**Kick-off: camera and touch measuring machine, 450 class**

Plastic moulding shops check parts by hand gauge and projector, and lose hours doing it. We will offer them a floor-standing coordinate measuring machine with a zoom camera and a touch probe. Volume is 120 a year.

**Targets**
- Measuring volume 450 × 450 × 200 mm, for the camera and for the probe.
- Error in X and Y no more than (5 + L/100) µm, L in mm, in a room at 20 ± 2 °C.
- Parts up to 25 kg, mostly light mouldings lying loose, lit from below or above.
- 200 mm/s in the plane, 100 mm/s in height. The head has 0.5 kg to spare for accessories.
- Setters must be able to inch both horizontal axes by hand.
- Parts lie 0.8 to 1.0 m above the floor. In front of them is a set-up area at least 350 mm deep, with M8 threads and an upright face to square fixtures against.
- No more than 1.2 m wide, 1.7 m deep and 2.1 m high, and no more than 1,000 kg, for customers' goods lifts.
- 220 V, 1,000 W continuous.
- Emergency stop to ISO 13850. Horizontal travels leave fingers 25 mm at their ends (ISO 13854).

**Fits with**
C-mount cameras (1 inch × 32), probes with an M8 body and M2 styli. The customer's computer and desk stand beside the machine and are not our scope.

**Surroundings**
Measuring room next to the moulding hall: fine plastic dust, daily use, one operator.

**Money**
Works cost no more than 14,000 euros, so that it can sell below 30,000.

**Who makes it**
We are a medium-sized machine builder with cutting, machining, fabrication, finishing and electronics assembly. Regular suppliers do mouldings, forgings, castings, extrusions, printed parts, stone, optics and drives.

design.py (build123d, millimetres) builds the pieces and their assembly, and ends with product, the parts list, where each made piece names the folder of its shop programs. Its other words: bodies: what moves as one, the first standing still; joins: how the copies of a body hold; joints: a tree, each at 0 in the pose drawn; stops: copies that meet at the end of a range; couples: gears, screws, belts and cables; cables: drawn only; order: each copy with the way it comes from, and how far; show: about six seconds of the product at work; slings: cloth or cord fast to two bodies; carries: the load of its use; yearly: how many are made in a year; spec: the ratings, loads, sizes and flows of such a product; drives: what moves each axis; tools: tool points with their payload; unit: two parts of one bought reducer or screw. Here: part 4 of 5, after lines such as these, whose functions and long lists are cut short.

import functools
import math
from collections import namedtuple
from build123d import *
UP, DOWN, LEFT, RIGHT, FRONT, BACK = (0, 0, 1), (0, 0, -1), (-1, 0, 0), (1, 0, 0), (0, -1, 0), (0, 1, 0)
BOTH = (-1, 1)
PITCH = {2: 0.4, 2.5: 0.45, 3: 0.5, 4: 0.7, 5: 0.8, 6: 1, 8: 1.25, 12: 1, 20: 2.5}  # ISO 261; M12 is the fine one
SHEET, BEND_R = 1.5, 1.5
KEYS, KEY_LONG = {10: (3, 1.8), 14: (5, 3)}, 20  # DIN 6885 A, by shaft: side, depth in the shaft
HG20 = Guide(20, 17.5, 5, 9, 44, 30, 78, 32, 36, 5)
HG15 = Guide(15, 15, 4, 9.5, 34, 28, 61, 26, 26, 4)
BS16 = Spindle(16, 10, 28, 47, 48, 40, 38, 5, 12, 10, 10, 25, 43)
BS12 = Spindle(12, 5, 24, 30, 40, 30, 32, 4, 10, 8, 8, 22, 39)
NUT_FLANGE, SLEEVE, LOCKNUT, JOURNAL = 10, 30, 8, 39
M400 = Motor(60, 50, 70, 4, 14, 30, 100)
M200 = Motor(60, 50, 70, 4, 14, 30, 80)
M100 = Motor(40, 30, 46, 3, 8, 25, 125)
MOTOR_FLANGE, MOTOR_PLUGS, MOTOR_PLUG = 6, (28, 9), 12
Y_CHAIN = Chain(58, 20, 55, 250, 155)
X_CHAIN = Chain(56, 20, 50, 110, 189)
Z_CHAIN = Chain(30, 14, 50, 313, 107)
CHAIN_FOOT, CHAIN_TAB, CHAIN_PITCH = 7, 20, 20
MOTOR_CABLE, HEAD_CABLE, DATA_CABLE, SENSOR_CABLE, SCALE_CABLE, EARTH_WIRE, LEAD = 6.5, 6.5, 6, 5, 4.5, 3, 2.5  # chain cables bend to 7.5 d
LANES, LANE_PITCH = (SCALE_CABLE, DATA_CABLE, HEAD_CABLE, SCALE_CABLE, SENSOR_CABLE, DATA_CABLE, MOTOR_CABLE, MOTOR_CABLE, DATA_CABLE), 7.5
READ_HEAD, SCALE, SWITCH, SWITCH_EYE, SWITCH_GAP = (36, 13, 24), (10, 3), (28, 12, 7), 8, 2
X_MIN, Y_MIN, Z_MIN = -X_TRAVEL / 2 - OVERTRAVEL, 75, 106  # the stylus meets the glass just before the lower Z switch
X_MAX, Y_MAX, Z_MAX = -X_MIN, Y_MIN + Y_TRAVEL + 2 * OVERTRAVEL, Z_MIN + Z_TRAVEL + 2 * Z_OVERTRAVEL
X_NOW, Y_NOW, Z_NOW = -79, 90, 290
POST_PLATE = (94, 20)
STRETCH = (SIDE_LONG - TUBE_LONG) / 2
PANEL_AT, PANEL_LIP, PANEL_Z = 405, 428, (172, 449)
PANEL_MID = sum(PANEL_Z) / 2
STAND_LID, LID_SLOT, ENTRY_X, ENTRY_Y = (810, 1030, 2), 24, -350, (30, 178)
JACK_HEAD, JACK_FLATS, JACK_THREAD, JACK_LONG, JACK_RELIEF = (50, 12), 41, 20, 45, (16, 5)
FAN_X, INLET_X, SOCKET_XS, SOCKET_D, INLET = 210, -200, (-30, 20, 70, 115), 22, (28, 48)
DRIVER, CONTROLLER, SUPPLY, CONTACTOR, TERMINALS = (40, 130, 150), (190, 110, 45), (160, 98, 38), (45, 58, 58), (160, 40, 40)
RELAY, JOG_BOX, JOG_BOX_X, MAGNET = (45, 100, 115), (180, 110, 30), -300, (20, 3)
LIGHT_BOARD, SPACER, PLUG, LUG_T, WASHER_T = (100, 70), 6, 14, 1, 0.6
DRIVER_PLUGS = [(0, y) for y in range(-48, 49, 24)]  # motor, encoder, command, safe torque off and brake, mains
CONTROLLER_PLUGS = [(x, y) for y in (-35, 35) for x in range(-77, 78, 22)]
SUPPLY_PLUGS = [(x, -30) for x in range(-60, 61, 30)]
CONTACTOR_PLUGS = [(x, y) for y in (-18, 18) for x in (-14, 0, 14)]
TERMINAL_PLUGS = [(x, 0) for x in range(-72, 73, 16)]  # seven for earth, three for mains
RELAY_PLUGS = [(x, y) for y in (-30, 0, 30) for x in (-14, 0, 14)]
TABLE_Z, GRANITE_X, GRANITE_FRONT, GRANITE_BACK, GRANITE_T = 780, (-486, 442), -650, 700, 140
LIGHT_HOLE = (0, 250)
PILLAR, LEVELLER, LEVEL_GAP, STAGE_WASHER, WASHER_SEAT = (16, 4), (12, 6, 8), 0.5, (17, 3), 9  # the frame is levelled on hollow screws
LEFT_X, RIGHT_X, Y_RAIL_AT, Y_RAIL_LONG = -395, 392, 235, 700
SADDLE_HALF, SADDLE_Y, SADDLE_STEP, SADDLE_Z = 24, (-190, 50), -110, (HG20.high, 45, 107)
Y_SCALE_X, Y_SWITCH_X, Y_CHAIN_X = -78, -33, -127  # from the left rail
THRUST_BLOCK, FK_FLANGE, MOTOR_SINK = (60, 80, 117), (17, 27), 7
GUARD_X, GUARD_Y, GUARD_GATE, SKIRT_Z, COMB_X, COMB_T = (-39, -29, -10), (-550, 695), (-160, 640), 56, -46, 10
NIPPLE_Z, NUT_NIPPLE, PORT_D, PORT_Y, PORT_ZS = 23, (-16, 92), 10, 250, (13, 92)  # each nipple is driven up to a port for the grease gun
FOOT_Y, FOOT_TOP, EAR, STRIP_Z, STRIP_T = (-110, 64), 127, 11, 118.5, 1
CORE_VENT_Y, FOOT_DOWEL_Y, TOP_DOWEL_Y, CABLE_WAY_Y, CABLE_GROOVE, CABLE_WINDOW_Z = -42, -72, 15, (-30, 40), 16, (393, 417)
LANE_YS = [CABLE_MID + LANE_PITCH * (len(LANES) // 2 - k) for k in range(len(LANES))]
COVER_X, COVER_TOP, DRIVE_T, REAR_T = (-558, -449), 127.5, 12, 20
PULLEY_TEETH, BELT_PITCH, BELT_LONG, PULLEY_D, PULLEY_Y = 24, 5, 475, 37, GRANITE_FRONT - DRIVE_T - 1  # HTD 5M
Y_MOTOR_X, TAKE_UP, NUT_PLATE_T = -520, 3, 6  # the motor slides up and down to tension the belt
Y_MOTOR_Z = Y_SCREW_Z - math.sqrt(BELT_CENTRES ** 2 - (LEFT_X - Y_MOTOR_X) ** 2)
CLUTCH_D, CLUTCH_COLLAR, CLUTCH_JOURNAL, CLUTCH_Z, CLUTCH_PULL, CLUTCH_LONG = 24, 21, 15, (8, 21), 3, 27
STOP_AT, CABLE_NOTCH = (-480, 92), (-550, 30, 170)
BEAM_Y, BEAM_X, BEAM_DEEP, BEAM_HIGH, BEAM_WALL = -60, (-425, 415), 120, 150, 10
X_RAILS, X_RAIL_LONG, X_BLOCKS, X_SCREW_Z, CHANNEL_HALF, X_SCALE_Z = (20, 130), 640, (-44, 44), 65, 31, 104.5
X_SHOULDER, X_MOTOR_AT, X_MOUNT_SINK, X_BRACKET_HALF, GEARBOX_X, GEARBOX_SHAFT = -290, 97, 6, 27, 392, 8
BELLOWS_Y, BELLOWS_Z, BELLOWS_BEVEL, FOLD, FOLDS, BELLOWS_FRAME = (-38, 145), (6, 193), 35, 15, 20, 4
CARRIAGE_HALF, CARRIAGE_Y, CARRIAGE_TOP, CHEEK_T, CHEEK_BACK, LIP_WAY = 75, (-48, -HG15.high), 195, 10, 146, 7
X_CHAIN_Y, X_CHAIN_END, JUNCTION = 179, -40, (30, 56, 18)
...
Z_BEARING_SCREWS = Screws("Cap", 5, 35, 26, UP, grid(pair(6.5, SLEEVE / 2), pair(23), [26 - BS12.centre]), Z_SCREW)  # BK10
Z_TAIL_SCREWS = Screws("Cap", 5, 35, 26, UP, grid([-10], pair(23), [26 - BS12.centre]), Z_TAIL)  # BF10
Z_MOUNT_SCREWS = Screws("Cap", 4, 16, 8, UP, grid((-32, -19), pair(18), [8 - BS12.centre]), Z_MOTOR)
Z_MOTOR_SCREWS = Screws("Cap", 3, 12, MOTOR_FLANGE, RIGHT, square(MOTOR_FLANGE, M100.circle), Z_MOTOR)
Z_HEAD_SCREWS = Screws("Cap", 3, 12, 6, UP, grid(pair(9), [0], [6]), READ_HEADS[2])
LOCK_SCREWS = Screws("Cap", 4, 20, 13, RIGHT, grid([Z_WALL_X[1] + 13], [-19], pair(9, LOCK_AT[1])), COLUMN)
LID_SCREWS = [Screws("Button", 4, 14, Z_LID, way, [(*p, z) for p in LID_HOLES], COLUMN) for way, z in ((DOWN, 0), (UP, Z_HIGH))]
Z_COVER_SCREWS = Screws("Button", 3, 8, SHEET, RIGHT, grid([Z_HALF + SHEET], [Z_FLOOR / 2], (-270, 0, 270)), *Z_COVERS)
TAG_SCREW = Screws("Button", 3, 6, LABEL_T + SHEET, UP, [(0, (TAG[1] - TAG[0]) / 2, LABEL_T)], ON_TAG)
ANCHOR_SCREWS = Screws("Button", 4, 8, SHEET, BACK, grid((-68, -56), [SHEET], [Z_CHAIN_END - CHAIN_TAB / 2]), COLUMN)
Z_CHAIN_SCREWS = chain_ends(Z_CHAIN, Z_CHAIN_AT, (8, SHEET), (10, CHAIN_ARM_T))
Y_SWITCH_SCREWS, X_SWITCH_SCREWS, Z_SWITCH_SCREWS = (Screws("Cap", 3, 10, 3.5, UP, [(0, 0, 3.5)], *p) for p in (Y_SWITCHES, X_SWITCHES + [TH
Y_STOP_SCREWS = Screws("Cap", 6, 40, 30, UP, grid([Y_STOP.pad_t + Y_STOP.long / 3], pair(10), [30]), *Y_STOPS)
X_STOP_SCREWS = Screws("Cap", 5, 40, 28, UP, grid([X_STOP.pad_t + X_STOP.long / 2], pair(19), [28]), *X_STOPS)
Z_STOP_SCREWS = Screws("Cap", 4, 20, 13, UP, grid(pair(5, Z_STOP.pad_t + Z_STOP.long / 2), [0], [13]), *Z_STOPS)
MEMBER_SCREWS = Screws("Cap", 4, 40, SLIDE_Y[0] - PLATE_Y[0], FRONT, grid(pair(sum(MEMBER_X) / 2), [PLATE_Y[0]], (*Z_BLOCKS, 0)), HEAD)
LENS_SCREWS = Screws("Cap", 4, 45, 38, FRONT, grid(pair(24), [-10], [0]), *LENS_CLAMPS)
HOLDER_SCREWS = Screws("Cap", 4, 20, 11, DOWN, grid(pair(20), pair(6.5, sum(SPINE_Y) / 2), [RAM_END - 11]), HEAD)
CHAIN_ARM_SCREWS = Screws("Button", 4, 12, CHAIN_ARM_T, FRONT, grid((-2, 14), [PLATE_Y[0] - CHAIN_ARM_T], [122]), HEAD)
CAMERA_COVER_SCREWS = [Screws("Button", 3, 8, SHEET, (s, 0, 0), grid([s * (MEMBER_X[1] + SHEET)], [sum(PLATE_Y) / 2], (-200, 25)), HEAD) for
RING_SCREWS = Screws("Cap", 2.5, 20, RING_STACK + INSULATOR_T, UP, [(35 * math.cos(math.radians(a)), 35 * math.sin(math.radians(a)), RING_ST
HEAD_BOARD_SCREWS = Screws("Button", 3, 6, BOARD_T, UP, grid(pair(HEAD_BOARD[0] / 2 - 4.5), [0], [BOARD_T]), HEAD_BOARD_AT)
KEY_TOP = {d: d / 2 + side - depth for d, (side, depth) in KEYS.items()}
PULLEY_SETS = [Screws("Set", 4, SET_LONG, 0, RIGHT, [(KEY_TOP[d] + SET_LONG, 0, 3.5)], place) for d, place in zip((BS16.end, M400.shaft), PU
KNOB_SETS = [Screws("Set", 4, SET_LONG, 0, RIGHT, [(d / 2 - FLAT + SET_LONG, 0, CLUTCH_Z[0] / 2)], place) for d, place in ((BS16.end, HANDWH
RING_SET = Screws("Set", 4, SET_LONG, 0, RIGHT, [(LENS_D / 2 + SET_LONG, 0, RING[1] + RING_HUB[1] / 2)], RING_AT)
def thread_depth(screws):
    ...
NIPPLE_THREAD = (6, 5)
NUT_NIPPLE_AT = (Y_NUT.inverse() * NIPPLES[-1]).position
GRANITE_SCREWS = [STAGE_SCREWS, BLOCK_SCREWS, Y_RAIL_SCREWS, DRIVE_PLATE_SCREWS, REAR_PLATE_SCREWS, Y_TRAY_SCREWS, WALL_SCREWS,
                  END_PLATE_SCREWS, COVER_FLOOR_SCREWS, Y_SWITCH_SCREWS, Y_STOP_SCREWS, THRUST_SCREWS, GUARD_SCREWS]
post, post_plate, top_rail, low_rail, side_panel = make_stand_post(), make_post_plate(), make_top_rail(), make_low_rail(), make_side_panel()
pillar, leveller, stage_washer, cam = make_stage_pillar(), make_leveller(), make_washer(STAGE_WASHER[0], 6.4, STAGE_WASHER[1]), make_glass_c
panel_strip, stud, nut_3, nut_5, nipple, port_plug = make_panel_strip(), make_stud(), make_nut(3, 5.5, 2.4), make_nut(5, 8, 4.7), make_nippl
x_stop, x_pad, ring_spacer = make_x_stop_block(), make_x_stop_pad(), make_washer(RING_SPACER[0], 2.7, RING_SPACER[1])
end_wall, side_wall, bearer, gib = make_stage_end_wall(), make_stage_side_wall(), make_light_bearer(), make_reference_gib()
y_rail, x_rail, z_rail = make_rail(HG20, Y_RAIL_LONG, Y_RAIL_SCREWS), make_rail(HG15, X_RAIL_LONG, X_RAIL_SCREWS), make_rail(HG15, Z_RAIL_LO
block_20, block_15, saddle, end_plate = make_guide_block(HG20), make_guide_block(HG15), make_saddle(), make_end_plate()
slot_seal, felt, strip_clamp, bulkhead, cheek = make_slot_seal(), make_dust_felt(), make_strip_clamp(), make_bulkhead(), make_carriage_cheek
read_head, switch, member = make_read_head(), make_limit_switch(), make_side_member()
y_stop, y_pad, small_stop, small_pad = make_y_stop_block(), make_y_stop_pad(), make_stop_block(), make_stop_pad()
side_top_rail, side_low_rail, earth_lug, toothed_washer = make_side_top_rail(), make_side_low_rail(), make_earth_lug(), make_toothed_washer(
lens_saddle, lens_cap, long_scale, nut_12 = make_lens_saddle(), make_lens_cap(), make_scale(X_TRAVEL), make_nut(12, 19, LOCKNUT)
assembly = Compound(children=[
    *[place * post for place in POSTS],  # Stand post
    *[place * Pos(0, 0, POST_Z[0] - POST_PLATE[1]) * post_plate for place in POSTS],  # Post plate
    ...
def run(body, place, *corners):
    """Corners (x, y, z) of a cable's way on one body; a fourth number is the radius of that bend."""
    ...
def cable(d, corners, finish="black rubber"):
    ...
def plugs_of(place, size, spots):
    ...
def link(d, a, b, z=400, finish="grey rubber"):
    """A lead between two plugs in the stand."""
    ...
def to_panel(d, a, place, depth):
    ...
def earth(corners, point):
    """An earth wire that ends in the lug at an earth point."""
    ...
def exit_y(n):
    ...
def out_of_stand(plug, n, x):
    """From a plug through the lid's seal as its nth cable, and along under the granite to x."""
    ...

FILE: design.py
def y_lane(k):
    """Turn at the seal, place across the chain, and tier: the servos' cables lie in the outer tier, the signals in the inner."""
    if 5 <= k <= 8:
        return k - 5, Y_CHAIN_X + LANE_PITCH * (k - 6.5), 4.2
    return 4 + min(k, 5), Y_CHAIN_X + LANE_PITCH * (min(k, 5) - 2.5), -4.2


def y_chain_lane(k, plug, end):
    """Through the Y chain, and on along the bridge to end."""
    (n, x, tier), c = y_lane(k), Y_CHAIN
    r, low = c.radius + tier, Y_TRAY_Z + CHAIN_FOOT + c.high / 2 - tier
    return (out_of_stand(plug, n, LEFT_X + x) + run("base", TABLE, (LEFT_X + x, exit_y(n), low), (LEFT_X + x, -c.fixed - r, low, r))
            + run("bridge", TABLE, (LEFT_X + x, -c.fixed - r, low + 2 * r, r)) + run("bridge", LEFT_SIDE, (x, end, low + 2 * r)))


def up_the_leg(k, plug, aside=0):
    """Through the Y chain and the comb, round the dust strip and up the left leg into the duct."""
    y, z, groove, window = LANE_YS[k], SADDLE_Z[1] - CHAIN_FOOT - Y_CHAIN.high / 2 + y_lane(k)[2], FOOT_TOP + CABLE_GROOVE - 5, sum(CABLE_WINDOW_Z) / 2
    return y_chain_lane(k, plug, y) + run("bridge", LEFT_SIDE, (COMB_X, y, z), (COMB_X, y, groove), (-4, y, groove), (-4, y, window), (RISER_X - aside - LEFT_X, y, window))


def riser_y(k):
    return LANE_YS[k] - BEAM_Y


def x_lane_y(k):
    return X_CHAIN_Y + 6.7 * (k - 3)


def x_chain_lane(k, x):
    """Through the X chain, and up behind the carriage at x."""
    c, y = X_CHAIN, x_lane_y(k)
    low, loop = CHAIN_FOOT + c.high / 2, X_CHAIN_END + c.fixed + c.radius
    return (run("bridge", BEAM, (-385, y, low), (loop, y, low, c.radius)) + run("carriage", BEAM, (loop, y, low + 2 * c.radius, c.radius))
            + run("carriage", CARRIAGE, (x, y, low + 2 * c.radius)))


def to_carriage(k, plug, x):
    z = 22 + 7 * k
    return up_the_leg(k, plug) + run("bridge", BEAM, (RISER_X, riser_y(k), z), (RISER_X, x_lane_y(k), z)) + x_chain_lane(k, x)


def into_column(k, x, y):
    return run("carriage", COLUMN, (BEHIND_X, x_lane_y(k) - CARRIAGE_Y[0], OVER_HOOD), (x, x_lane_y(k) - CARRIAGE_Y[0], OVER_HOOD), (x, -20, OVER_HOOD), (x, -20, 440), (x, y, 490))


def to_z_motor(k, plug, x, y, back):
    z = Z_SHOULDER + Z_MOTOR_AT + M100.long - back
    return to_carriage(k, plug, BEHIND_X) + into_column(k, x, y) + run("carriage", COLUMN, (x, y, z), (M100.flange / 2 + MOTOR_PLUG, y, z))


def to_head(k, plug, z):
    """Through all three chains, and in front of the Z housing at z."""
    c, x = Z_CHAIN, Z_CHAIN_X + 7 * (k - 1)
    rear, loop = Z_CHAIN_Y - CHAIN_FOOT - c.high / 2, Z_CHAIN_END + c.fixed + c.radius
    return (to_carriage(k, plug, x) + run("carriage", COLUMN, (x, x_lane_y(k) - CARRIAGE_Y[0], OVER_HOOD), (x, rear, OVER_HOOD), (x, rear, loop, c.radius))
            + run("head", COLUMN, (x, rear - 2 * c.radius, loop, c.radius)) + run("head", HEAD, (x, rear - 2 * c.radius, z), (-60, BEFORE_Z, z)))


def under_tray(plug, n, z, *rest):
    """Along the granite's left face, under the chain's tray."""
    return out_of_stand(plug, n, SIDE_X) + run("base", TABLE, (SIDE_X, exit_y(n), z), *rest)


RISER_X, SIDE_X, CLOSE_X, BEHIND_X, OVER_HOOD, BEFORE_Z = -450, GRANITE_X[0] - 8, GRANITE_X[0] - 3, -86, Z_NOTCH[0] + 11, -93
Y_DRIVER, X_DRIVER, Z_DRIVER = SERVOS = [plugs_of(place, DRIVER, DRIVER_PLUGS) for place in DRIVERS]
CONTROL, VOLTS = plugs_of(CONTROLLER_AT, CONTROLLER, CONTROLLER_PLUGS), plugs_of(SUPPLY_AT, SUPPLY, SUPPLY_PLUGS)
POLES, FIRST_POLES = (plugs_of(place, CONTACTOR, CONTACTOR_PLUGS) for place in CONTACTORS)
SAFETY, MAINS = plugs_of(RELAY_AT, RELAY, RELAY_PLUGS), plugs_of(TERMINALS_AT, TERMINALS, TERMINAL_PLUGS)
LIGHT_SOCKETS = {"supply": (-28, 28), "back light": (28, 28), "controller": (-22, -28), "head": (18, -28)}
LIGHTS = {name: (LIGHT_BOARD_AT * Pos(*spot, 8)).position for name, spot in LIGHT_SOCKETS.items()}
HEAD_SOCKETS = {"trunk": (-15, 17), "ring": (-19, -17), "probe": (5, -17), "zoom": (19, -17)}
CAMERA_SOCKET = (SOCKETS[0] * Pos(0, 0, -24)).position
BOARD_Y = PLATE_Y[0] - SPACER - 5
HEAD_PLUGS = {name: (x, BOARD_Y, HEAD_BOARD_Z + z) for name, (x, z) in HEAD_SOCKETS.items()}
COIL = [(-67, -354), (-47, -380), (-47, -420), (-67, -446), (-93, -420), (-93, -380)]

# Supply rails
#   220 V AC, 10 A: fused inlet with switch > terminal block > power supply, and > two contactors in series > three servo drivers.
#   Earth: terminal block > a wire each to shelf, drive plate, four panels and left cover; each motor by a core of its cable.
#   24 V DC, 4 A: power supply > light board (fused 2 A) > lamps and zoom; > fan; > controller > limit switches and thermometer;
#     > safety relay > contactor coils, the drivers' safe-torque-off inputs and the Z brake.
#   5 V DC, 3 A: power supply > controller > the three scale heads.
#   5 V DC, 0.5 A: the light board's converter > its logic, head board and probe.
# Consumers
#   Y motor (2.8 A, 8.4 A peak) and encoder: Y driver, along the granite's left face.
#   X motor (1.6 A, 4.8 A peak) and encoder: X driver, through Y chain and left leg.
#   Z motor (1 A, 3 A peak), its brake and encoder: Z driver and its brake output, through Y and X chains.
#   Scale heads: the controller's counters, each on a screened cable of its own with 5 V and RS-422 pairs for A, B and reference.
#   Y limit switches: controller, a lead each. X and Z limit switches and beam thermometer: two 24 V junction boxes, one cable to the controller.
#   Probe (RS-422 pair), zoom (24 V and an RS-485 pair to its own driver), ring light: head board, one screened cable to the light board, and on to the controller.
#   Back light: light board, through the granite; only the zones under the lens burn, 2.3 W at most.
#   Stop buttons on the left cover and on the jog box: in series, two channels, to the safety relay. It drops both contactors, takes
#     the drivers' torque, closes the Z brake and tells the controller. It picks up again only on the jog box's reset, and only if both
#     contactors' mirror contacts are closed. The jog box's key frees X and Y for the knobs.
CABLES = [
    to_panel(7, MAINS[7], INLET_AT, 40),
    earth(run("base", Pos(), tuple(MAINS[0]), (MAINS[0].X, MAINS[0].Y, 260)) + run("base", EARTH_SEATS[0], (40, 0, 60)), EARTH_SEATS[0]),
    earth(under_tray(MAINS[1], 14, -106.5, (SIDE_X, -360, -106.5), (CLOSE_X, -385, -106.5), (CLOSE_X, -385, 20)), EARTH_SEATS[1]),
    earth(under_tray(MAINS[2], 10, -131, (SIDE_X, -340, -131)) + run("base", EARTH_STUDS[4], (131, 0, WASHER_T + 3)), EARTH_STUDS[4]),
    *[earth(run("base", Pos(), tuple(plug), (plug.X, plug.Y, 440)) + run("base", stud, (125, 0, WASHER_T + 3)), stud) for plug, stud in zip(MAINS[3:], EARTH_STUDS[3::-1])],
    link(6, MAINS[8], FIRST_POLES[4], 300), link(6, FIRST_POLES[3], POLES[4], 280), link(6, MAINS[9], VOLTS[0], 280),
    *[link(6, pole, plugs[4], 380) for pole, plugs in zip(POLES, SERVOS)],
    *[link(SENSOR_CABLE, CONTROL[k], plugs[2], 410 - 10 * k) for k, plugs in enumerate(SERVOS)],
    *[link(SENSOR_CABLE, SAFETY[k], plugs[3], 420 - 10 * k) for k, plugs in enumerate(SERVOS)],
    link(4, SAFETY[3], FIRST_POLES[2], 330), link(4, SAFETY[6], POLES[5], 340), link(4, SAFETY[5], CONTROL[8], 330), link(4, VOLTS[1], SAFETY[8], 330),
    link(4, VOLTS[2], CONTROL[15], 280), link(4, VOLTS[3], LIGHTS["supply"], 270), link(SENSOR_CABLE, CONTROL[7], LIGHTS["controller"], 270),
    to_panel(4, VOLTS[4], FAN_AT, 25 + SHEET), *[to_panel(DATA_CABLE, CONTROL[11 + k], SOCKETS[k], 24) for k in (1, 2, 3)],
    cable(SENSOR_CABLE, run("base", Pos(), tuple(SAFETY[7]), (SAFETY[7].X, SAFETY[7].Y, 350)) + run("base", SOCKETS[3], (0, 6, -60), (0, 6, -24)), "grey rubber"),
    cable(DATA_CABLE, run("base", SOCKETS[3], (0, 0, 3), (0, 0, 55)) + run("base", SIDES[1], (PANEL_AT + STRETCH + 55, -450, PANEL_MID))  # its slack is left out
          + run("base", JOG_BOX_AT, (400, 0, 45), (200, 0, JOG_BOX[2] / 2), (JOG_BOX[0] / 2, 0, JOG_BOX[2] / 2))),
    cable(SENSOR_CABLE, out_of_stand(LIGHTS["back light"], 17, ENTRY_X)[:-1] + run("base", TABLE, (*LIGHT_HOLE, -GRANITE_T - 26), (*LIGHT_HOLE, BACK_LIGHT_Z - 20))),
    *[cable(d, under_tray(Y_DRIVER[k], 11 + k, z, (SIDE_X, -345, z), (Y_MOTOR_X, y, z), (Y_MOTOR_X, y, Y_MOTOR_Z - M400.flange / 2 - MOTOR_PLUG)))
      for k, d in enumerate((MOTOR_CABLE, DATA_CABLE)) for y, z in [(GRANITE_FRONT - MOTOR_SINK + M400.long - MOTOR_PLUGS[k], -124 + 7 * k)]],
    cable(SENSOR_CABLE, under_tray(SAFETY[4], 13, -111, (SIDE_X, -415, -111), (CLOSE_X, -440, -111), (CLOSE_X, -440, 50), (CLOSE_X, *STOP_AT), (COVER_X[0] + 30, *STOP_AT))),
    *[cable(LEAD, under_tray(CONTROL[9 + k], 15 + k, -103, (SIDE_X, turn - 15 * s, -103), (CLOSE_X, turn, -103), (CLOSE_X, turn, 6), (LEFT_X + Y_SWITCH_X, turn, 3.5),
                             (LEFT_X + Y_SWITCH_X, y + s * SWITCH_TAIL, 3.5))) for k, ((s, y), turn) in enumerate(zip(Y_ENDS, (-350, 630)))],
    cable(SCALE_CABLE, y_chain_lane(9, CONTROL[3], -130) + run("bridge", LEFT_SIDE, (Y_SCALE_X, -130, 16), (Y_SCALE_X, ARM_MID + READ_HEAD[0] / 2, 16))),
    cable(LANES[3], to_carriage(3, CONTROL[4], BEHIND_X)
          + run("carriage", CARRIAGE, (BEHIND_X, x_lane_y(3), 208), (0, -21.5, 208), (0, -21.5, X_SCALE_Z), (X_HEAD_X - READ_HEAD[0] / 2, -21.5, X_SCALE_Z))),
    cable(LANES[0], to_head(0, CONTROL[5], 95) + run("head", HEAD, (-35, BEFORE_Z, 95), (-35, -50, 95), (Z_SCALE_X, -50, 95), (Z_SCALE_X, -50, READ_HEAD[0] / 2))),
    *[cable(LANES[7 + k], up_the_leg(7 + k, X_DRIVER[k]) + run("bridge", BEAM, (RISER_X, riser_y(7 + k), z), (x, -4, z), (x, -4, X_SCREW_Z + M200.flange / 2 + MOTOR_PLUG)))
      for k in (0, 1) for x, z in [(X_SHOULDER - X_MOTOR_AT - M200.long + MOTOR_PLUGS[k], 142 - 8 * k)]],
    cable(LANES[4], up_the_leg(4, CONTROL[6], LANE_PITCH) + run("bridge", BEAM, (RISER_X - LANE_PITCH, riser_y(4), BEAM_HIGH + 9), (-420, riser_y(4), BEAM_HIGH + 9))),
    cable(LEAD, run("bridge", BEAM, (X_ENDS[0][1] - SWITCH_TAIL, 36, BEAM_HIGH + 3), (-390, 36, BEAM_HIGH + 3))),
    cable(LEAD, run("bridge", BEAM, (X_ENDS[1][1] + SWITCH_TAIL, 32, BEAM_HIGH + 3), (345, 32, BEAM_HIGH + 3), (345, 60, BEAM_HIGH + 3), (-390, 60, BEAM_HIGH + 3))),
    cable(LEAD, run("bridge", THERMOMETER, (-SWITCH[0] / 2, 0, 3), (-390, 0, 3))),
    cable(LANES[4], run("bridge", BEAM, (-420, 71, BEAM_HIGH + 9), (RISER_X - 14, 71, BEAM_HIGH + 9), (RISER_X - 14, x_lane_y(4), BEAM_HIGH + 9), (RISER_X - 14, x_lane_y(4), 22))
          + x_chain_lane(4, BEHIND_X) + into_column(4, 62, -20) + run("carriage", COLUMN, (62, -23, 625), (JUNCTION[1] / 2, -23, 625))),
    cable(LANES[5], to_z_motor(5, Z_DRIVER[1], 69, Z_SCREW_Y + 4, MOTOR_PLUGS[1])), cable(LANES[6], to_z_motor(6, Z_DRIVER[0], 75.5, Z_SCREW_Y - 4, MOTOR_PLUGS[0])),
    cable(LEAD, run("carriage", COLUMN, (27, -12.5, Z_ENDS[0][1] - Z_SWITCH_PAST + SWITCH[0] / 2), (27, -12.5, 112), (35, -12.5, 130), (35, -12.5, 570), (25, -12.5, 598), (25, -12.5, 610))),
    cable(LEAD, run("carriage", COLUMN, (31.7, -12.5, Z_ENDS[1][1] + Z_SWITCH_PAST + SWITCH[0] / 2), (31.7, -12.5, 565), (19, -12.5, 598), (19, -12.5, 610))),
    cable(LANES[1], run("base", Pos(), tuple(CAMERA_SOCKET)) + to_head(1, CAMERA_SOCKET - Vector(0, 40, 0), 122)
          + run("head", HEAD, (-24, BEFORE_Z, 122), (-24, BEFORE_Z, 94), (-24, LENS_Y, 62), (0, LENS_Y, 34), (0, LENS_Y, LENS_Z[1] + 50))),
    cable(LANES[2], to_head(2, LIGHTS["head"], 130) + run("head", HEAD, (-15, BEFORE_Z, 130), (-15, BEFORE_Z, 98), (-15, BOARD_Y, 82), HEAD_PLUGS["trunk"])),
    cable(4, run("head", HEAD, HEAD_PLUGS["zoom"], (19, BOARD_Y, 10), (33.5, -122, -30), (33.5, -122, -115))),
    cable(LEAD, run("head", HEAD, HEAD_PLUGS["probe"], (5, -107.5, 5), (35, -106, -35), (35, -106, -250), (20, -96, -275), (0, -96, -320),
                    (0, -96, -353), (0, PROBE_Y - 12.5, -353))),
    cable(4, run("head", HEAD, HEAD_PLUGS["ring"], (-19, BOARD_Y, 10), (-34.5, -112, -30), (-34.5, -112, -268), (-54, -116, -305),
                 *[(x, -118 - 0.9 * k, z, 18) for k, (x, z) in enumerate(COIL * 3)], (-66, -134, -347), (-62, LENS_Y, -296),
                 (RING_LEAD[0], LENS_Y, -296), (RING_LEAD[0], LENS_Y, RING_Z + RING_ROOM[1] - 3))),
]

# ---------------------------------------------------------------- List of pieces
TEAL, GREY, WHITE, DARK, BLACK = "#2f9b9e paint", "#9da1a5 paint", "#d4d4d6 paint", "#34353b paint", "#17171a paint"
AL, AL_SHEET, AL_PROFILE, STEEL, STEEL_SHEET = "aluminium 6061-T6", "aluminium 5052-H32", "aluminium 6063-T6", "mild steel S235", "steel DC01"
MADE = [
    (STEEL, BLACK, "Stand post, Post plate, Panel strip"), (STEEL, DARK, "Top rail, Rear top rail, Side top rail, Low rail, Side low rail"), ("steel C45", "blackened steel", "Jack"),
    (STEEL_SHEET, "#222327 paint", "Front panel, Side panel, Rear panel"), ("galvanised steel DX51D", "zinc steel", "Stand lid"), (STEEL_SHEET, "steel", "X nut shim, Z nut shim"),
    (STEEL_SHEET, "zinc steel", "Y chain tray, X chain hanger, Switch flag, Screw guard, Balance strip"), (STEEL, "zinc steel", "Shelf, Motor nut plate, Stage pillar"),
    (STEEL_SHEET, TEAL, "Left nose"), (STEEL_SHEET, "#b9bbbd paint", "Left cover"), (STEEL_SHEET, BLACK, "Strip clamp"), (STEEL_SHEET, GREY, "Beam tray, Left cap, Right cap, Carriage hood, Z chain anchor"),
    ("stainless steel 303", "stainless steel", "Table insert"), (AL_SHEET, "aluminium", "Rating plate, Cap plate"), (AL_SHEET, "#3f3f66 paint", "Stage plate"),
    (AL_SHEET, "#a8674f paint", "Cover tag"), ("acetal (POM)", "white plastic", "Glass cam"),
    (AL_PROFILE, "#a9abae paint", "Stage end wall, Stage side wall, Left wall, Right inner wall, Right outer wall, Z strip"), (AL_PROFILE, "aluminium", "Beam, Light bearer, Strip drawbar"),
    (AL, "#b9bbbd paint", "Stage frame"), (AL, TEAL, "Rear plate, End plate, Left foot, Right foot"), ("aluminium A356", TEAL, "Left leg, Right leg"),
    (AL, "aluminium", "Reference body, Reference gib, Saddle, Y nut bracket, Y chain arm, Drive plate, Handwheel, X motor mount, X nut bracket, Carriage plate, "
                      "Carriage cheek, Z base, Z motor mount, Z nut bracket, Lock bracket, Z slide, Side member, Lens plate, Probe holder, Bulkhead, Y stop block, Stop block, "
                      "X stop block, Thrust block, Head carrier"),
    (AL, "black anodised", "Reference jaw, X knob, Lens saddle, Lens cap, Ring light body"),
    (AL_SHEET, GREY, "Z left cover, Z right cover, Z bottom plate"), (AL_SHEET, "#55585c paint", "Z top cap"), (AL_SHEET, WHITE, "Camera cover, Z chain arm"),
    ("fabric", "black fabric", "Left strip, Right strip"), ("felt", "black felt", "Dust felt"), ("rubber NBR", "black rubber", "Slot seal, Lid seal, Y stop pad, X stop pad, Stop pad"),
    ("ABS", "black plastic", "Handwheel cap"), ("PA12", "#85888c plastic", "Cable duct, Cable comb"), ("acrylic", "clear", "Ring diffuser"), ("PET", "white plastic", "Ring insulator"),
    ("FR4", "green plastic", "Light board, Ring board, Head board"),
]
PIECES = {name: {"folder": name.lower().replace(" ", "_"), "material": material, "finish": finish} for material, finish, names in MADE for name in names.split(", ")}


def thread(d, start, end, male=False, pitch=None):
    return {"male": male, "d": d, "pitch": pitch or PITCH[d], "from": [round(v, 3) for v in start], "to": [round(v, 3) for v in end]}


def threads_for(screws, place=None, depth=None):
    ends = (screws.grip, screws.grip + (depth or thread_depth(screws)))
    return [thread(screws.d, *((spot * Pos(0, 0, -e)).position for e in ends)) for spot in screws.seen_from(place)]


def buy(name, what, material, finish, grams, threads=()):
    PIECES[name] = {"bought": what, "material": material, "finish": finish, "grams": grams, "threads": list(threads)}


PIECES["Jack"]["threads"] = [thread(20, (0, 0, -JACK_HEAD[1] - 5), (0, 0, -JACK_HEAD[1] - JACK_LONG), True)]
PIECES["Post plate"]["threads"] = [thread(20, (0, 0, 0), (0, 0, POST_PLATE[1]))]
PIECES["Stage frame"]["threads"] = [thread(LEVELLER[0], (x, y, STAGE_TOP - WASHER_SEAT), (x, y, FRAME_Z)) for x, y, _ in PILLARS]

for head_kind, size, long in Screws.by_size:
    standard = {"Cap": "ISO4762", "Button": "ISO7380", "Set": "ISO4026"}[head_kind]
    PIECES[f"{head_kind} screw M{size}x{long}"] = {"bought": f"{standard} M{size}x{long}", "finish": "stainless steel" if head_kind == "Button" else "blackened steel"}
PIECES.update({f"Dowel {size}x20": {"bought": f"ISO2338 {size}x20"} for size in (4, 5, 6)})
PIECES.update({f"Nut M{size}": {"bought": f"ISO4032 M{size}"} for size in (3, 5)})
PIECES.update({"Nut M20": {"bought": "ISO4035 M20"}, "Earth stud": {"bought": "STUD M5x12"}, "Y tail inner ring": {"bought": "BEARING 6000"}, "Y tail outer ring": {"bought": "BEARING 6000"}})
for axis, g, long, rail_grams, block_grams in (("Y", HG20, Y_RAIL_LONG, 1550, 300), ("X", HG15, X_RAIL_LONG, 930, 180), ("Z", HG15, Z_RAIL_LONG, 580, 180)):
    guide = f"linear guide HGH{g.rail}CA, rail {long} long with two preloaded blocks, class P"
    buy(f"{axis} rail", guide, "bearing steel 100Cr6", "steel", rail_grams)
    buy(f"{axis} block", guide, "bearing steel 100Cr6", "steel", block_grams, [thread(g.screw, p, (*p[:2], p[2] - g.screw - 1)) for p in block_holes(g, 0)])
for axis, s, long, screw_grams, nut_grams in (("Y", BS16, 1433, 2080, 200), ("X", BS16, 751, 980, 200), ("Z", BS12, 363, 280, 120)):
    spindle = f"ground ball screw {s.d} x {s.lead} with flange nut, {long} long, class C5"
    buy(f"{axis} ball screw", spindle, "hardened shaft steel", "steel", screw_grams, [thread(s.journal, (SLEEVE - 3, 0, 0), (JOURNAL, 0, 0), True, 1)])
    buy(f"{axis} ball nut", spindle, "bearing steel 100Cr6", "steel", nut_grams)
PIECES["Y block"]["threads"] += [thread(NIPPLE_THREAD[0], *((s * (HG20.long / 2 - e), 0, NIPPLE_Z) for e in (0, NIPPLE_THREAD[1] + 2))) for s in BOTH]
PIECES["Y ball nut"]["threads"] += [thread(NIPPLE_THREAD[0], NUT_NIPPLE_AT, NUT_NIPPLE_AT - Vector(NIPPLE_THREAD[1] + 2, 0, 0))]
for housing, rings, unit, grams in (("Y fixed bearing", "Y fixed rings", "FK12, paired angular-contact", 220), ("X fixed bearing", "X fixed rings", "BK12, paired angular-contact", 360),
                                    ("X tail bearing", "X tail ring", "BF12, floating", 280), ("Z fixed bearing", "Z fixed rings", "BK10, paired angular-contact", 340),
                                    ("Z tail bearing", "Z tail ring", "BF10, floating", 260)):
    buy(housing, f"ball bearing support unit {unit}", "steel C45", "blackened steel", grams)
    buy(rings, f"ball bearing support unit {unit}", "bearing steel 100Cr6", "steel", 45 if "fixed" in rings else 20)
for axis, servo, stator_grams, rotor_grams in (("Y", "400 W 1.27 N m", 950, 300), ("X", "200 W 0.64 N m", 650, 220), ("Z", "100 W 0.32 N m, 24 V power-off brake", 580, 130)):
    buy(f"{axis} stator", f"AC servo motor 220 V {servo}, with encoder", "aluminium A380", "black paint", stator_grams)
    buy(f"{axis} rotor", f"AC servo motor 220 V {servo}, with encoder", "steel C45", "steel", rotor_grams)
for axis, c, ends, grams in (("Y", Y_CHAIN, Y_CHAIN_SCREWS, 270), ("X", X_CHAIN, X_CHAIN_SCREWS, 200), ("Z", Z_CHAIN, Z_CHAIN_SCREWS, 105)):
    chain = f"cable chain {c.high} x {c.wide} R{c.radius} with snap-open bars, separators, and end brackets with tie combs and captive M4 nuts"
    buy(f"{axis} cable chain", chain, "PA6", "black plastic", grams)
    buy(f"{axis} chain bracket", chain, "PA6", "black plastic", round(c.wide / 4), threads_for(ends[0], depth=CHAIN_FOOT))
for name in ("Left bellows", "Right bellows"):
    buy(name, f"pleated way cover, coated polyester, {FOLDS} folds, 55 to 520 long", "fabric", "black fabric", 200)
buy("Bellows frame", "end frame of the way cover, with three M4 inserts", "PVC", "black plastic", 45, [thread(4, (0, *p), (BELLOWS_FRAME, *p)) for p in BELLOWS_HOLES])
for size in (10, 12):
    buy(f"Locknut M{size}", f"precision locknut M{size}x1", "steel C45", "blackened steel", size, [thread(size, (0, 0, 0), (0, 0, LOCKNUT), pitch=1)])
for name, shaft, key_grams in (("Screw", BS16.end, 1.4), ("Motor", M400.shaft, 3.7)):
    buy(f"{name} pulley", f"timing pulley HTD 5M, {PULLEY_TEETH} teeth, bore {shaft} with keyway", AL, "aluminium", 65, [thread(4, (KEY_TOP[shaft], 0, 3.5), (15, 0, 3.5))])
    buy(f"{name} key", f"parallel key DIN 6885 A {KEYS[shaft][0]} x {KEYS[shaft][0]} x {KEY_LONG}", "steel C45", "steel", key_grams)
for axis, shaft in (("Y", BS16.end), ("X", GEARBOX_SHAFT)):
    clutch = f"safety clutch for handwheels, bore {shaft}, needle bearing, pulled to engage and sprung out"
    buy(f"{axis} clutch hub", clutch, "steel C45", "steel", 42, [thread(4, (shaft / 2, 0, CLUTCH_Z[0] / 2), (CLUTCH_COLLAR / 2, 0, CLUTCH_Z[0] / 2))])
    buy(f"{axis} clutch sleeve", clutch, "steel C45", "steel", 26)
buy("Y belt", f"timing belt HTD {BELT_LONG}-5M-15", "rubber", "black rubber", 28)
buy("X coupling", "clamp-type disc coupling 32 x 41, bores 10 and 14", AL, "aluminium", 70)
buy("Z coupling", "clamp-type disc coupling 25 x 30, bores 8 and 8", AL, "aluminium", 32)
for name, grams in (("Gearbox case", 110), ("Gearbox quill", 22), ("Gearbox shaft", 28)):
    buy(name, "miniature mitre gearbox 1:1, hollow input 8", "steel C45", "steel", grams)
buy("Granite base", "granite surface plate 928 x 1350 x 140, grade 00, with bonded inserts", "granite", "#202023 paint", 526000, [t for s in GRANITE_SCREWS for t in threads_for(s, TABLE)])
buy("Levelling foot", "levelling foot M20 x 70, rubber-padded base 90", STEEL, "zinc steel", 750, [thread(20, (0, 0, 32), (0, 0, 100), True)])
buy("Stage glass", "float glass 530 x 690 x 12, ground and polished", "glass", "clear", 10970)
buy("Levelling screw", "hollow adjusting screw M12x1, 6 long, hexagon 8 through", "steel C45", "blackened steel", 2.6, [thread(LEVELLER[0], (0, 0, 0), (0, 0, LEVELLER[1]), True)])
buy("Stage washer", "thick washer DIN 7349 6.4 x 17 x 3", "steel C45", "zinc steel", 4.6)
buy("Grease nipple", "grease nipple DIN 71412 C, M6, 90 degrees", STEEL, "zinc steel", 6, [thread(NIPPLE_THREAD[0], (0, 0, 0), (0, 0, -NIPPLE_THREAD[1]), True)])
buy("Port plug", f"blanking plug for a {PORT_D} mm hole", "rubber EPDM", "grey rubber", 0.6)
buy("Back light", "collimated LED back light panel 520 x 700, 35 zones switched by a serial line, 24 V 2.3 W with four lit", "acrylic", "white plastic", 3250)
buy("Long scale", "self-adhesive linear scale 500 long, 20 micron pitch, with reference mark", "stainless steel 304", "brass", 115)
buy("Short scale", "self-adhesive linear scale 260 long, 20 micron pitch, with reference mark", "stainless steel 304", "brass", 60)
buy("Read head", "optical scale read head 5 V, 0.5 micron, RS-422 A, B and reference, with plug-in screened cable", "zinc", "dark grey paint", 30, threads_for(X_HEAD_SCREWS))
buy("Limit switch", "inductive proximity sensor 24 V, flat, factor 1, 4 mm range, break contact", "PBT-GF30", "orange plastic", 6)
buy("Beam thermometer", "screw-on Pt100 surface sensor with transmitter, 24 V, 4 to 20 mA", "PBT-GF30", "black plastic", 6)
buy("Edge trim", "self-adhesive grommet strip for 1.5 mm sheet", "rubber EPDM", "black rubber", 5)
buy("Junction box", "sensor junction box, four 4-pin M8 ports of two signals each, 24 V", "PBT-GF30", "yellow plastic", 55)
buy("Servo driver", "AC servo driver 220 V, to 400 W, 2.8 A, 9 A peak, with safe torque off, dynamic braking and brake output", "PC-ABS V0", "dark grey plastic", 900)
buy("Motion controller", "four-axis motion controller 24 V 10 W, with RS-422 scale counters and probe input, RS-485, joystick and 4 to 20 mA inputs", AL, "blue paint", 700)
buy("Power supply", "enclosed power supply 220 V to 24 V 4 A, 5 V 3 A", AL, "aluminium", 650)
buy("Contactor", "contactor 220 V 12 A, coil 24 V, with mirror contact", "PA6 V0", "light grey plastic", 230)
buy("Safety relay", "two-channel safety relay 24 V 3 W, with monitored reset and feedback loop", "PA6 V0", "yellow plastic", 300)
buy("Jog box", "jog box 24 V with joystick, two-channel emergency stop, reset, mode key and 3 m lead", "ABS", "dark grey plastic", 600)
buy("Magnet", "self-adhesive neodymium magnet 20 x 3", "neodymium", "nickel", 7)
buy("Terminal block", "covered mains terminal block 220 V 16 A, with earth bar", "PA6 V0", "grey plastic", 210)
buy("Earth lug", "ring terminal M5 for the earth wire", "copper", "tin", 2)
buy("Toothed washer", "toothed lock washer DIN 6798 A 5.3", "spring steel", "zinc steel", 0.3)
buy("Lead bush", "split rubber grommet that grips a 4 mm lead; its hole passes the plug", "rubber EPDM", "black rubber", 1.4)
buy("Ring spacer", "plain spacer 2.7 x 5 x 10", "PA6", "white plastic", 0.2)
buy("Board spacer", "hexagon spacer M3 x 6, male and female", "brass C360", "brass", 1.4, [thread(3, (0, 0, 0), (0, 0, -5.2)), thread(3, (0, 0, -SPACER), (0, 0, -SPACER - 6), True)])
buy("Fan", "fan 120 x 25, 24 V 3 W", "PBT-GF30", "black plastic", 160, threads_for(FAN_SCREWS))
buy("Mains inlet", "IEC C14 inlet with filter, switch and two 10 A fuses, 220 V", "PA6 V0", "black plastic", 90)
buy("Panel socket", "RJ45 feed-through socket, M22", "PA6", "black plastic", 14, [thread(SOCKET_D, (0, 0, 0), (0, 0, -24), True, 1)])
buy("Jog socket", "round 19-pole panel socket, M22", "PA6", "black plastic", 16, [thread(SOCKET_D, (0, 0, 0), (0, 0, -24), True, 1)])
buy("Panel nut", "panel nut M22x1", "PA6", "black plastic", 1.5, [thread(SOCKET_D, (0, 0, 0), (0, 0, 5), pitch=1)])
buy("Stop button", "emergency stop button, M22, two break contacts, 24 V", "PA6", "red plastic", 45, [thread(SOCKET_D, (0, 0, 0), (0, 0, -30), True, 1)])
buy("Handle", "bridge handle, 84 between holes", "PA6-GF30", "#b8443c plastic", 35)
buy("Lock lever", "indexing (lift-and-reset) clamping lever M6 x 17, with brass tip and a nylon patch on its thread", "zinc", "#9c2433 paint", 32, [thread(6, (0, 0, 0), (0, 0, 17), True)])
buy("Zoom lens", "motorised zoom lens 0.7 to 4.5 x with stepper, encoder, home sensor and its own driver, 24 V 3 W, RS-485, working distance 90, C-mount", AL, "black paint", 620,
    [thread(25.4, (0, 0, LENS_Z[1]), (0, 0, LENS_Z[1] + 4), True, 0.794)])
buy("Camera", "colour camera 1/2 inch, 3 W by its network cable, C-mount", AL, "dark grey paint", 90, [thread(25.4, (0, 0, 0), (0, 0, 6), pitch=0.794)])
buy("Touch probe", "touch-trigger probe, M8 body, M2 stylus, 5 mm overtravel, 5 V", AL, "black paint", 110, [thread(8, (0, 0, 0), (0, 0, 10), True), thread(2, (0, 0, -80), (0, 0, -76))])
buy("Stylus", "stylus M2 x 25 with ruby ball 4", "stainless steel 304", "stainless steel", 1, [thread(2, (0, 0, 0), (0, 0, 3), True)])

# ---------------------------------------------------------------- Bodies and order of assembly
BODIES = {"base": []}


def each(name, *numbers):
    return [f"{name}-{n}" for n in numbers]


def put(body, names, way=UP, travel=150):
    """A step of assembly that also gives its copies their body, or one body each."""
    names = [n if "-" in n else f"{n}-1" for n in (names.split(", ") if isinstance(names, str) else names)]
    for owner, name in zip(body.split(", ") * len(names), names):
        BODIES.setdefault(owner, []).append(name)
    return [{"put": names, "from": list(way), "travel": travel}]


def drive_in(body, *patterns, past=15):
    steps = []
    for screws in patterns:
        ways = [tuple(round(v, 6) + 0 for v in place.z_axis.direction) for place in screws.placed]
        for way in dict.fromkeys(ways):
            steps += put(body, [n for n, w in zip(screws.names, ways) if w == way], way, screws.length + past)
    return steps


def group(name, steps, way, travel):
    return [{"group": name, "steps": steps}, {"put": [f"@{name}"], "from": list(way), "travel": travel}]


def earthing(k):
    """The kth earth stud, with its washer, lug and nut."""
    way = [round(v) for v in EARTH_STUDS[k].z_axis.direction]
    stack = (f"Toothed washer-{k + 3}", f"Earth lug-{k + 3}", f"Nut M5-{k + 1}")
    return put("base", f"Earth stud-{k + 1}", [-v for v in way], 20) + [step for name in stack for step in put("base", name, way, 20)]


def knob_on_clutch(axis, knob, body, shaft):
    return group(f"{axis} knob", [*put(body, knob), *put(f"{shaft}, {body}", f"{axis} clutch hub, {axis} clutch sleeve", BACK, 40)], FRONT, 60)


FOUR, SUPPORTS = (1, 2, 3, 4), range(1, len(PILLARS) + 1)
ORDER = [
    # Stand and electrics
    *put("base", each("Stand post", *FOUR)), *put("base", each("Low rail", 1, 2) + each("Side low rail", 1, 2), UP, 600),
    *put("base", each("Side top rail", 1, 2) + ["Top rail", "Rear top rail"], UP, 200),
    *[step for k, way in enumerate((FRONT, RIGHT, BACK, LEFT)) for step in put("base", each("Panel strip", 2 * k + 1, 2 * k + 2), way, 60)],
    *put("base", each("Post plate", *FOUR), DOWN, 30), *put("base", each("Post plate", 5, 6, 7, 8, 9)),
    *put("base", each("Nut M20", *FOUR), DOWN, 30), *put("base", each("Levelling foot", *FOUR), DOWN, 80),
    *put("base", each("Nut M20", 5, 6, 7, 8, 9)), *put("base", each("Jack", *FOUR, 5)),
    *put("base", "Shelf", RIGHT, 900), *drive_in("base", SHELF_SCREWS),
    *put("base", each("Servo driver", 1, 2, 3) + each("Contactor", 1, 2) + ["Motion controller", "Power supply", "Safety relay", "Terminal block", "Toothed washer"], UP, 500),
    *put("base", "Earth lug"), *drive_in("base", *CASE_SCREWS, SHELF_EARTH), *put("base", each("Board spacer", *FOUR)), *put("base", "Light board", UP, 500), *drive_in("base", LIGHT_BOARD_SCREWS),
    *put("base", "Stand lid"), *drive_in("base", STAND_LID_SCREWS), *put("base", "Lid seal"),
    *put("base", "Granite base", UP, 300), *put("base", each("Table insert", *FOUR)), *put("base", "Rating plate", FRONT),
    # Y guides and drive
    *put("base", each("Y rail", 1, 2)), *drive_in("base", Y_RAIL_SCREWS),
    *[step for k in (2, 1, 4, 3) for step in group(f"Y block {k}", [*put("bridge", f"Y block-{k}"), *put("bridge", f"Grease nipple-{k}", BACK if k % 2 else FRONT, 20)], FRONT, 280)],
    *put("bridge", each("Saddle", 1, 2)), *drive_in("bridge", Y_BLOCK_SCREWS), *put("bridge", "Switch flag", LEFT), *drive_in("bridge", FLAG_SCREWS),
    *put("base", each("Limit switch", 1, 2) + each("Y stop block", 1, 2) + ["Long scale"]), *drive_in("base", Y_SWITCH_SCREWS, Y_STOP_SCREWS), *put("base", each("Y stop pad", 1, 2)),
    *put("base", "Y chain tray", LEFT), *drive_in("base", Y_TRAY_SCREWS), *put("base, bridge, bridge", each("Y chain bracket", 1, 2) + ["Y cable chain"], LEFT), *drive_in("base", Y_CHAIN_SCREWS[0]),
    *put("bridge", "Y chain arm"), *drive_in("bridge", ARM_SCREWS, Y_CHAIN_SCREWS[1]), *put("bridge", "Read head", BACK, 60), *drive_in("bridge", Y_HEAD_SCREWS),
    *group("Y screw", [*put("y screw, bridge", "Y ball screw, Y ball nut"), *put("bridge", "Grease nipple-5", FRONT, 20), *put("bridge", "Y nut bracket", BACK, 810),
                       *drive_in("bridge", Y_NUT_SCREWS), *put("base", "Thrust block", FRONT, 200), *put("base, y screw", "Y fixed bearing, Y fixed rings", FRONT),
                       *drive_in("base", Y_BEARING_SCREWS), *put("y screw", "Locknut M12", FRONT), *put("y screw", "Screw key", UP, 20),
                       *put("y screw, base", "Y tail inner ring, Y tail outer ring", BACK)], UP, 150),
    *drive_in("base", THRUST_SCREWS), *drive_in("bridge", Y_BRACKET_SCREWS), *put("base", "Drive plate", FRONT), *drive_in("base", DRIVE_PLATE_SCREWS),
    *put("base", "Toothed washer-2", BACK, 40), *put("base", "Earth lug-2", BACK, 40), *drive_in("base", DRIVE_EARTH),
    *put("base", "Rear plate", BACK), *drive_in("base", REAR_PLATE_SCREWS), *put("base", "Screw guard"), *drive_in("base", GUARD_SCREWS),
    *group("Y motor", [*put("base, y rotor", "Y stator, Y rotor"), *put("y rotor", "Motor key", RIGHT, 20)], BACK, 60),
    *put("base", "Motor nut plate", FRONT), *drive_in("base", Y_MOTOR_SCREWS, past=M400.long),
    *group("belt drive", [*put("y screw, y rotor", "Screw pulley, Motor pulley"), {"put": ["Y belt-1"], "in_place": "wound"}], FRONT, 100),
    *drive_in("y screw", PULLEY_SETS[0]), *drive_in("y rotor", PULLEY_SETS[1]),
    # Guide housings
    *put("base", each("End plate", 1, 2)), *drive_in("base", END_PLATE_SCREWS),
    *put("base", "Left wall, Right inner wall, Right outer wall"), *drive_in("base", WALL_SCREWS),
    *put("base", "Slot seal-1", LEFT, 20), *put("base", "Slot seal-2", RIGHT, 18), *put("base", each("Dust felt", 1, 2, 3)), *put("base", "Port plug-3", RIGHT, 20),
    *group("left foot", [*put("bridge", "Left foot"), *put("bridge", "Cable comb", DOWN, 40), *drive_in("bridge", COMB_SCREWS)], UP, 150),
    *put("bridge", "Right foot"), *drive_in("bridge", FOOT_SCREWS), *put("bridge", each("Dowel 4x20", *FOUR)),
    *put("base", "Strip drawbar"), *drive_in("base", DRAW_SCREWS), *put("base", "Left strip, Right strip"), *put("base", each("Strip clamp", *FOUR)), *drive_in("base", STRIP_SCREWS),
    # Stage
    *put("base", each("Stage side wall", 1, 2)), *put("base", each("Stage end wall", 1, 2)), *put("base", each("Light bearer", 1, 2)), *drive_in("base", BEARER_SCREWS),
    *put("base", "Back light"), *drive_in("base", BACK_LIGHT_SCREWS), *put("base", each("Stage pillar", *SUPPORTS)), *put("base", "Stage frame"),
    *put("base", each("Levelling screw", *SUPPORTS), UP, 30), *put("base", each("Stage washer", *SUPPORTS), UP, 30), *drive_in("base", STAGE_SCREWS),
    *put("base", "Stage glass"), *put("base", each("Glass cam", *FOUR), UP, 30), *drive_in("base", CAM_SCREWS), *put("base", "Stage plate", FRONT, 60),
    *put("base", "Reference body"), *drive_in("base", BLOCK_SCREWS), *put("base", "Dowel 5x20-3", FRONT),
    *put("base", "Reference jaw", FRONT), *put("base", each("Reference gib", 1, 2), FRONT), *drive_in("base", GIB_SCREWS),
    # Bridge and X axis
    *put("bridge", "Left leg, Right leg"), *drive_in("bridge", *LEG_SCREWS.values()), *put("bridge", each("Dowel 6x20", 1, 2)),
    *put("bridge", "Handle", FRONT), *put("bridge", "Cable duct", LEFT), *drive_in("bridge", HANDLE_SCREWS, DUCT_SCREWS),
    *group("beam", [*put("bridge", "Beam"), *put("bridge", each("X rail", 1, 2), FRONT), *drive_in("bridge", X_RAIL_SCREWS),
                    *put("carriage", each("X block", *FOUR), LEFT, 450), *put("bridge", "Long scale-2", FRONT), *put("bridge", "Balance strip", BACK),
                    *put("bridge", each("X stop block", 1, 2), FRONT), *drive_in("bridge", BALANCE_SCREWS, X_STOP_SCREWS), *put("bridge", each("X stop pad", *FOUR), FRONT),
                    *group("X screw", [*put("x screw, carriage", "X ball screw, X ball nut"), *put("carriage", "X nut bracket", RIGHT, 550), *drive_in("carriage", X_NUT_SCREWS),
                                       *put("bridge, x screw", "X fixed bearing, X fixed rings", LEFT), *put("x screw", "Locknut M12-2", LEFT),
                                       *put("x screw", "X coupling", LEFT), *put("bridge, x screw", "X tail bearing, X tail ring", RIGHT),
                                       *put("bridge, x screw, knob shaft", "Gearbox case, Gearbox quill, Gearbox shaft", RIGHT)], FRONT, 150),
                    *put("bridge", "X motor mount", LEFT), *drive_in("bridge", X_BEARING_SCREWS, X_TAIL_SCREWS, GEARBOX_SCREWS, X_MOUNT_SCREWS),
                    *put("bridge, x screw", "X stator, X rotor", LEFT), *drive_in("bridge", X_MOTOR_SCREWS, past=M200.long),
                    *put("bridge", each("Limit switch", 3, 4) + each("Bulkhead", 1, 2) + ["Beam thermometer"], UP, 200),
                    *drive_in("bridge", X_SWITCH_SCREWS, BULKHEAD_SCREWS), *put("carriage", "X nut shim", FRONT), *put("carriage", "Carriage plate", FRONT),
                    *drive_in("carriage", X_BLOCK_SCREWS, X_BRACKET_SCREWS), *put("carriage", each("Carriage cheek", 1, 2), UP, 220), *drive_in("carriage", CHEEK_SCREWS),
                    *put("bridge", "Beam tray", DOWN, 60), *drive_in("bridge", TRAY_SCREWS),
                    *put("bridge, carriage, carriage", each("X chain bracket", 1, 2) + ["X cable chain"], UP, 220), *drive_in("bridge", X_CHAIN_SCREWS[0])], UP, 150),
    *drive_in("bridge", BEAM_SCREWS), *put("bridge", "Junction box"), *drive_in("bridge", JUNCTION_SCREWS[0]),
    *group("X read head", [*put("carriage", "Head carrier"), *put("carriage", "Read head-2", BACK), *drive_in("carriage", X_HEAD_SCREWS)], RIGHT, 60), *drive_in("carriage", CARRIER_SCREWS),
    *group("left way cover", [*put("carriage", "Left bellows"), *put("bridge, carriage", each("Bellows frame", 1, 2), UP, 220)], UP, 220),
    *group("right way cover", [*put("bridge", "Right bellows"), *put("carriage, bridge", each("Bellows frame", 3, 4), UP, 220)], UP, 220),
    *drive_in("bridge", *BELLOWS_END_SCREWS), *drive_in("carriage", *BELLOWS_CHEEK_SCREWS),
    *put("carriage", "Carriage hood", UP, 220), *put("carriage", "X chain hanger"), *drive_in("carriage", HOOD_SCREWS, HANGER_SCREWS, X_CHAIN_SCREWS[1]),
    # Z axis
    *put("carriage", each("Dowel 5x20", 1, 2), FRONT), *put("carriage", "Z base", FRONT), *drive_in("carriage", Z_BASE_SCREWS),
    *put("carriage", each("Z rail", 1, 2) + each("Limit switch", 5, 6) + each("Stop block", 1, 2) + ["Short scale"], FRONT),
    *drive_in("carriage", Z_RAIL_SCREWS, Z_SWITCH_SCREWS, Z_STOP_SCREWS), *put("carriage", each("Stop pad", 1, 2), FRONT), *put("head", each("Z block", *FOUR), DOWN, 390),
    *group("Z screw", [*put("z screw, head", "Z ball screw, Z ball nut"), *put("head", "Z nut bracket", DOWN, 300), *drive_in("head", Z_NUT_SCREWS),
                       *put("carriage, z screw", "Z fixed bearing, Z fixed rings"), *put("z screw", "Locknut M10"), *put("z screw", "Z coupling"),
                       *put("carriage, z screw", "Z tail bearing, Z tail ring", DOWN)], FRONT, 150),
    *drive_in("carriage", Z_BEARING_SCREWS, Z_TAIL_SCREWS),
    *group("Z motor", [*put("carriage", "Z motor mount"), *put("carriage, z screw", "Z stator, Z rotor"), *drive_in("carriage", Z_MOTOR_SCREWS, past=M100.long)], UP, 240),
    *put("carriage", "Junction box-2", FRONT), *drive_in("carriage", Z_MOUNT_SCREWS, JUNCTION_SCREWS[1]),
    *put("head", "Z nut shim", FRONT), *group("slide", [*put("head", "Z slide"), *put("head", "Read head-3", BACK), *drive_in("head", Z_HEAD_SCREWS)], FRONT, 150),
    *drive_in("head", Z_BLOCK_SCREWS, Z_BRACKET_SCREWS), *put("carriage", "Lock bracket", RIGHT), *drive_in("carriage", LOCK_SCREWS),
    *put("carriage", "Z bottom plate", DOWN, 80), *put("carriage", "Z strip", FRONT), *put("carriage", "Z top cap"), *drive_in("carriage", *LID_SCREWS),
    *group("Z left cover", [*put("carriage", "Z left cover"), *put("carriage", "Cover tag", FRONT), *drive_in("carriage", TAG_SCREW), *put("carriage", "Nut M3-3", BACK)], FRONT, 150),
    *put("carriage", "Z right cover", FRONT), *drive_in("carriage", Z_COVER_SCREWS), *put("lock", "Lock lever", FRONT, 40),
    # Head
    *group("optics", [*put("head", "Lens plate"), *put("head", each("Board spacer", 5, 6), FRONT), *put("head", "Head board", FRONT), *drive_in("head", HEAD_BOARD_SCREWS),
                      *put("head", each("Lens saddle", 1, 2), FRONT), *put("head", "Zoom lens", FRONT), *put("head", each("Lens cap", 1, 2), FRONT),
                      *drive_in("head", LENS_SCREWS), *put("head", "Camera"), *put("head", each("Side member", 1, 2), BACK)], FRONT, 150),
    *drive_in("head", MEMBER_SCREWS), *put("head", "Probe holder", DOWN, 60), *drive_in("head", HOLDER_SCREWS), *put("head", "Touch probe", DOWN, 40), *put("head", "Stylus", DOWN, 20),
    *group("ring light", [*put("head", "Ring light body"), *put("head", "Lead bush"), *put("head", "Ring insulator", DOWN), *put("head", "Ring board", DOWN),
                          *put("head", each("Ring spacer", 1, 2, 3), DOWN), *put("head", "Ring diffuser", DOWN), *drive_in("head", RING_SCREWS)], DOWN, 60),
    *drive_in("head", RING_SET), *put("carriage", "Z chain anchor", BACK), *drive_in("carriage", ANCHOR_SCREWS),
    *put("carriage, head, carriage", each("Z chain bracket", 1, 2) + ["Z cable chain"], LEFT),
    *drive_in("carriage", Z_CHAIN_SCREWS[0]), *put("head", "Z chain arm", FRONT), *drive_in("head", CHAIN_ARM_SCREWS, Z_CHAIN_SCREWS[1]),
    # Covers and knobs
    *put("head", "Camera cover", FRONT), *drive_in("head", *CAMERA_COVER_SCREWS),
    *put("bridge", "Left cap", LEFT), *put("bridge", "Right cap", RIGHT), *drive_in("bridge", *CAP_SCREWS), *put("bridge", "Cap plate", FRONT),
    *knob_on_clutch("X", "X knob", "x knob", "knob shaft"), *drive_in("knob shaft", KNOB_SETS[1]),
    *group("cover", [*put("base", "Left cover"), *earthing(4), *put("base", ["Stop button"] + each("Port plug", 1, 2), LEFT),
                     *put("base", "Panel nut-5", RIGHT, 50), *put("base", "Edge trim", RIGHT)], LEFT, 150),
    *put("base", "Left nose", FRONT), *drive_in("base", COVER_FLOOR_SCREWS, COVER_REAR_SCREWS, *NOSE_SCREWS),
    *knob_on_clutch("Y", "Handwheel", "handwheel", "y screw"), *drive_in("y screw", KNOB_SETS[0]), *put("handwheel", "Handwheel cap", FRONT),

    *group("rear panel", [*put("base", "Rear panel"), *earthing(2), *put("base", "Fan", FRONT), *put("base", ["Mains inlet", "Jog socket"] + each("Panel socket", 1, 2, 3), BACK),
                          *put("base", each("Panel nut", *FOUR), FRONT), *drive_in("base", FAN_SCREWS, INLET_SCREWS), *put("base", each("Nut M3", 1, 2), FRONT)], BACK, 150),
    *[step for k, name, way in ((0, "Front panel-1", FRONT), (1, "Side panel-1", RIGHT), (3, "Side panel-2", LEFT))
      for step in group(f"panel {k + 1}", [*put("base", name), *earthing(k)], way, 150)],
    *drive_in("base", PANEL_SCREWS), *group("jog box", [*put("base", "Jog box"), *put("base", each("Magnet", *FOUR), LEFT)], RIGHT, 150),
]

STAND_RAILS = zip(["Low rail-1", "Side low rail-1", "Low rail-2", "Side low rail-2", "Top rail-1", "Side top rail-1", "Rear top rail-1", "Side top rail-2"], FOUR * 2)
PLATE_SEATS = each("Stand post", *FOUR, 1, 4) + ["Rear top rail-1"] + each("Stand post", 2, 3)
JOINS = [
    *[[rail, f"Stand post-{n}", "weld"] for rail, k in STAND_RAILS for n in (k, (k - 2) % 4 + 1)],  # MAG fillet welds
    *[[f"Post plate-{k + 1}", seat, "weld"] for k, seat in enumerate(PLATE_SEATS)],
    *[[f"Panel strip-{k + 1}", post, "weld"] for k, post in enumerate(each("Stand post", 4, 1, 1, 2, 2, 3, 3, 4))],
    *[[f"Earth stud-{k + 1}", sheet, "press"] for k, sheet in enumerate(("Front panel-1", "Side panel-1", "Rear panel-1", "Side panel-2", "Left cover-1"))],
    *[[f"Port plug-{k + 1}", wall, "press"] for k, wall in enumerate(("Left cover-1", "Left cover-1", "Right outer wall-1"))],
    ["Lid seal-1", "Stand lid-1", "glue"], ["Cap plate-1", "Left cap-1", "glue"],
    *[[name, *other] for name in each("Magnet", *FOUR) for other in (("Jog box-1", "glue"), ("Side panel-1", "magnet"))],
    *[["Granite base-1", name, "rests"] for name in each("Jack", 1, 2, 3)],
    *[[name, "Granite base-1", "glue"] for name in each("Table insert", *FOUR) + ["Rating plate-1", "Long scale-1"]],
    ["Stage glass-1", "Stage frame-1", "rests"], ["Y clutch sleeve-1", "Handwheel-1", "press"], ["X clutch sleeve-1", "X knob-1", "press"],
    *[[f"{name}-{k + 1}", wall, "glue"] for k, wall in enumerate(("Left wall-1", "Right inner wall-1", "Right outer wall-1")) for name in ("Dust felt", "Slot seal")[:3 - k]],
    *[[f"{stop} pad-{k}", f"{stop} block-{k}", "glue"] for stop in ("Y stop", "Stop") for k in (1, 2)],
    *[[f"X stop pad-{k}", f"X stop block-{(k + 1) // 2}", "glue"] for k in FOUR], ["Edge trim-1", "Left cover-1", "glue"],
    ["Stage plate-1", "Stage end wall-1", "glue"], ["Long scale-2", "Beam-1", "glue"], ["Short scale-1", "Z base-1", "glue"],
    ["Handwheel cap-1", "Handwheel-1", "glue"], ["Lead bush-1", "Ring light body-1", "press"],
    *[[f"Dowel 4x20-{k}", "Left foot-1" if k < 3 else "Right foot-1", "press"] for k in FOUR],
    ["Dowel 6x20-1", "Left leg-1", "press"], ["Dowel 6x20-2", "Right leg-1", "press"], *[[name, "Carriage plate-1", "press"] for name in each("Dowel 5x20", 1, 2)],
    ["Y tail inner ring-1", "Y ball screw-1", "press"], ["X tail ring-1", "X ball screw-1", "press"], ["Z tail ring-1", "Z ball screw-1", "press"],
    *[[f"{axis} coupling-1", f"{axis} {shaft}-1", "clamp"] for axis in "XZ" for shaft in ("ball screw", "rotor")],
    *[[f"Bellows frame-{k}", "Left bellows-1" if k < 3 else "Right bellows-1", "glue"] for k in FOUR], ["Dowel 5x20-3", "Reference body-1", "press"],
]


def joint(name, kind, on, moves, place, axis, **more):
    return {"name": name, "type": kind, "on": on, "moves": moves, "at": list(place.position), "axis": list(axis), **more}


def traverse(y, x):
    """A move under power: the shafts turn inside the knobs, which stand still."""
    return {"y": y, "x": x, "handwheel.turn": -360 * y / BS16.lead, "x knob.turn": 360 * x / BS16.lead}


RANGES = {"y": (Y_MIN - Y_NOW, Y_MAX - Y_NOW), "x": (X_MIN - X_NOW, X_MAX - X_NOW), "z": (Z_MIN - Z_NOW, Z_MAX - Z_NOW)}
STOPPED = {"y": each("Saddle", 1, 1), "x": ["X ball nut-1", "X nut bracket-1"], "z": each("Z nut bracket", 1, 1)}
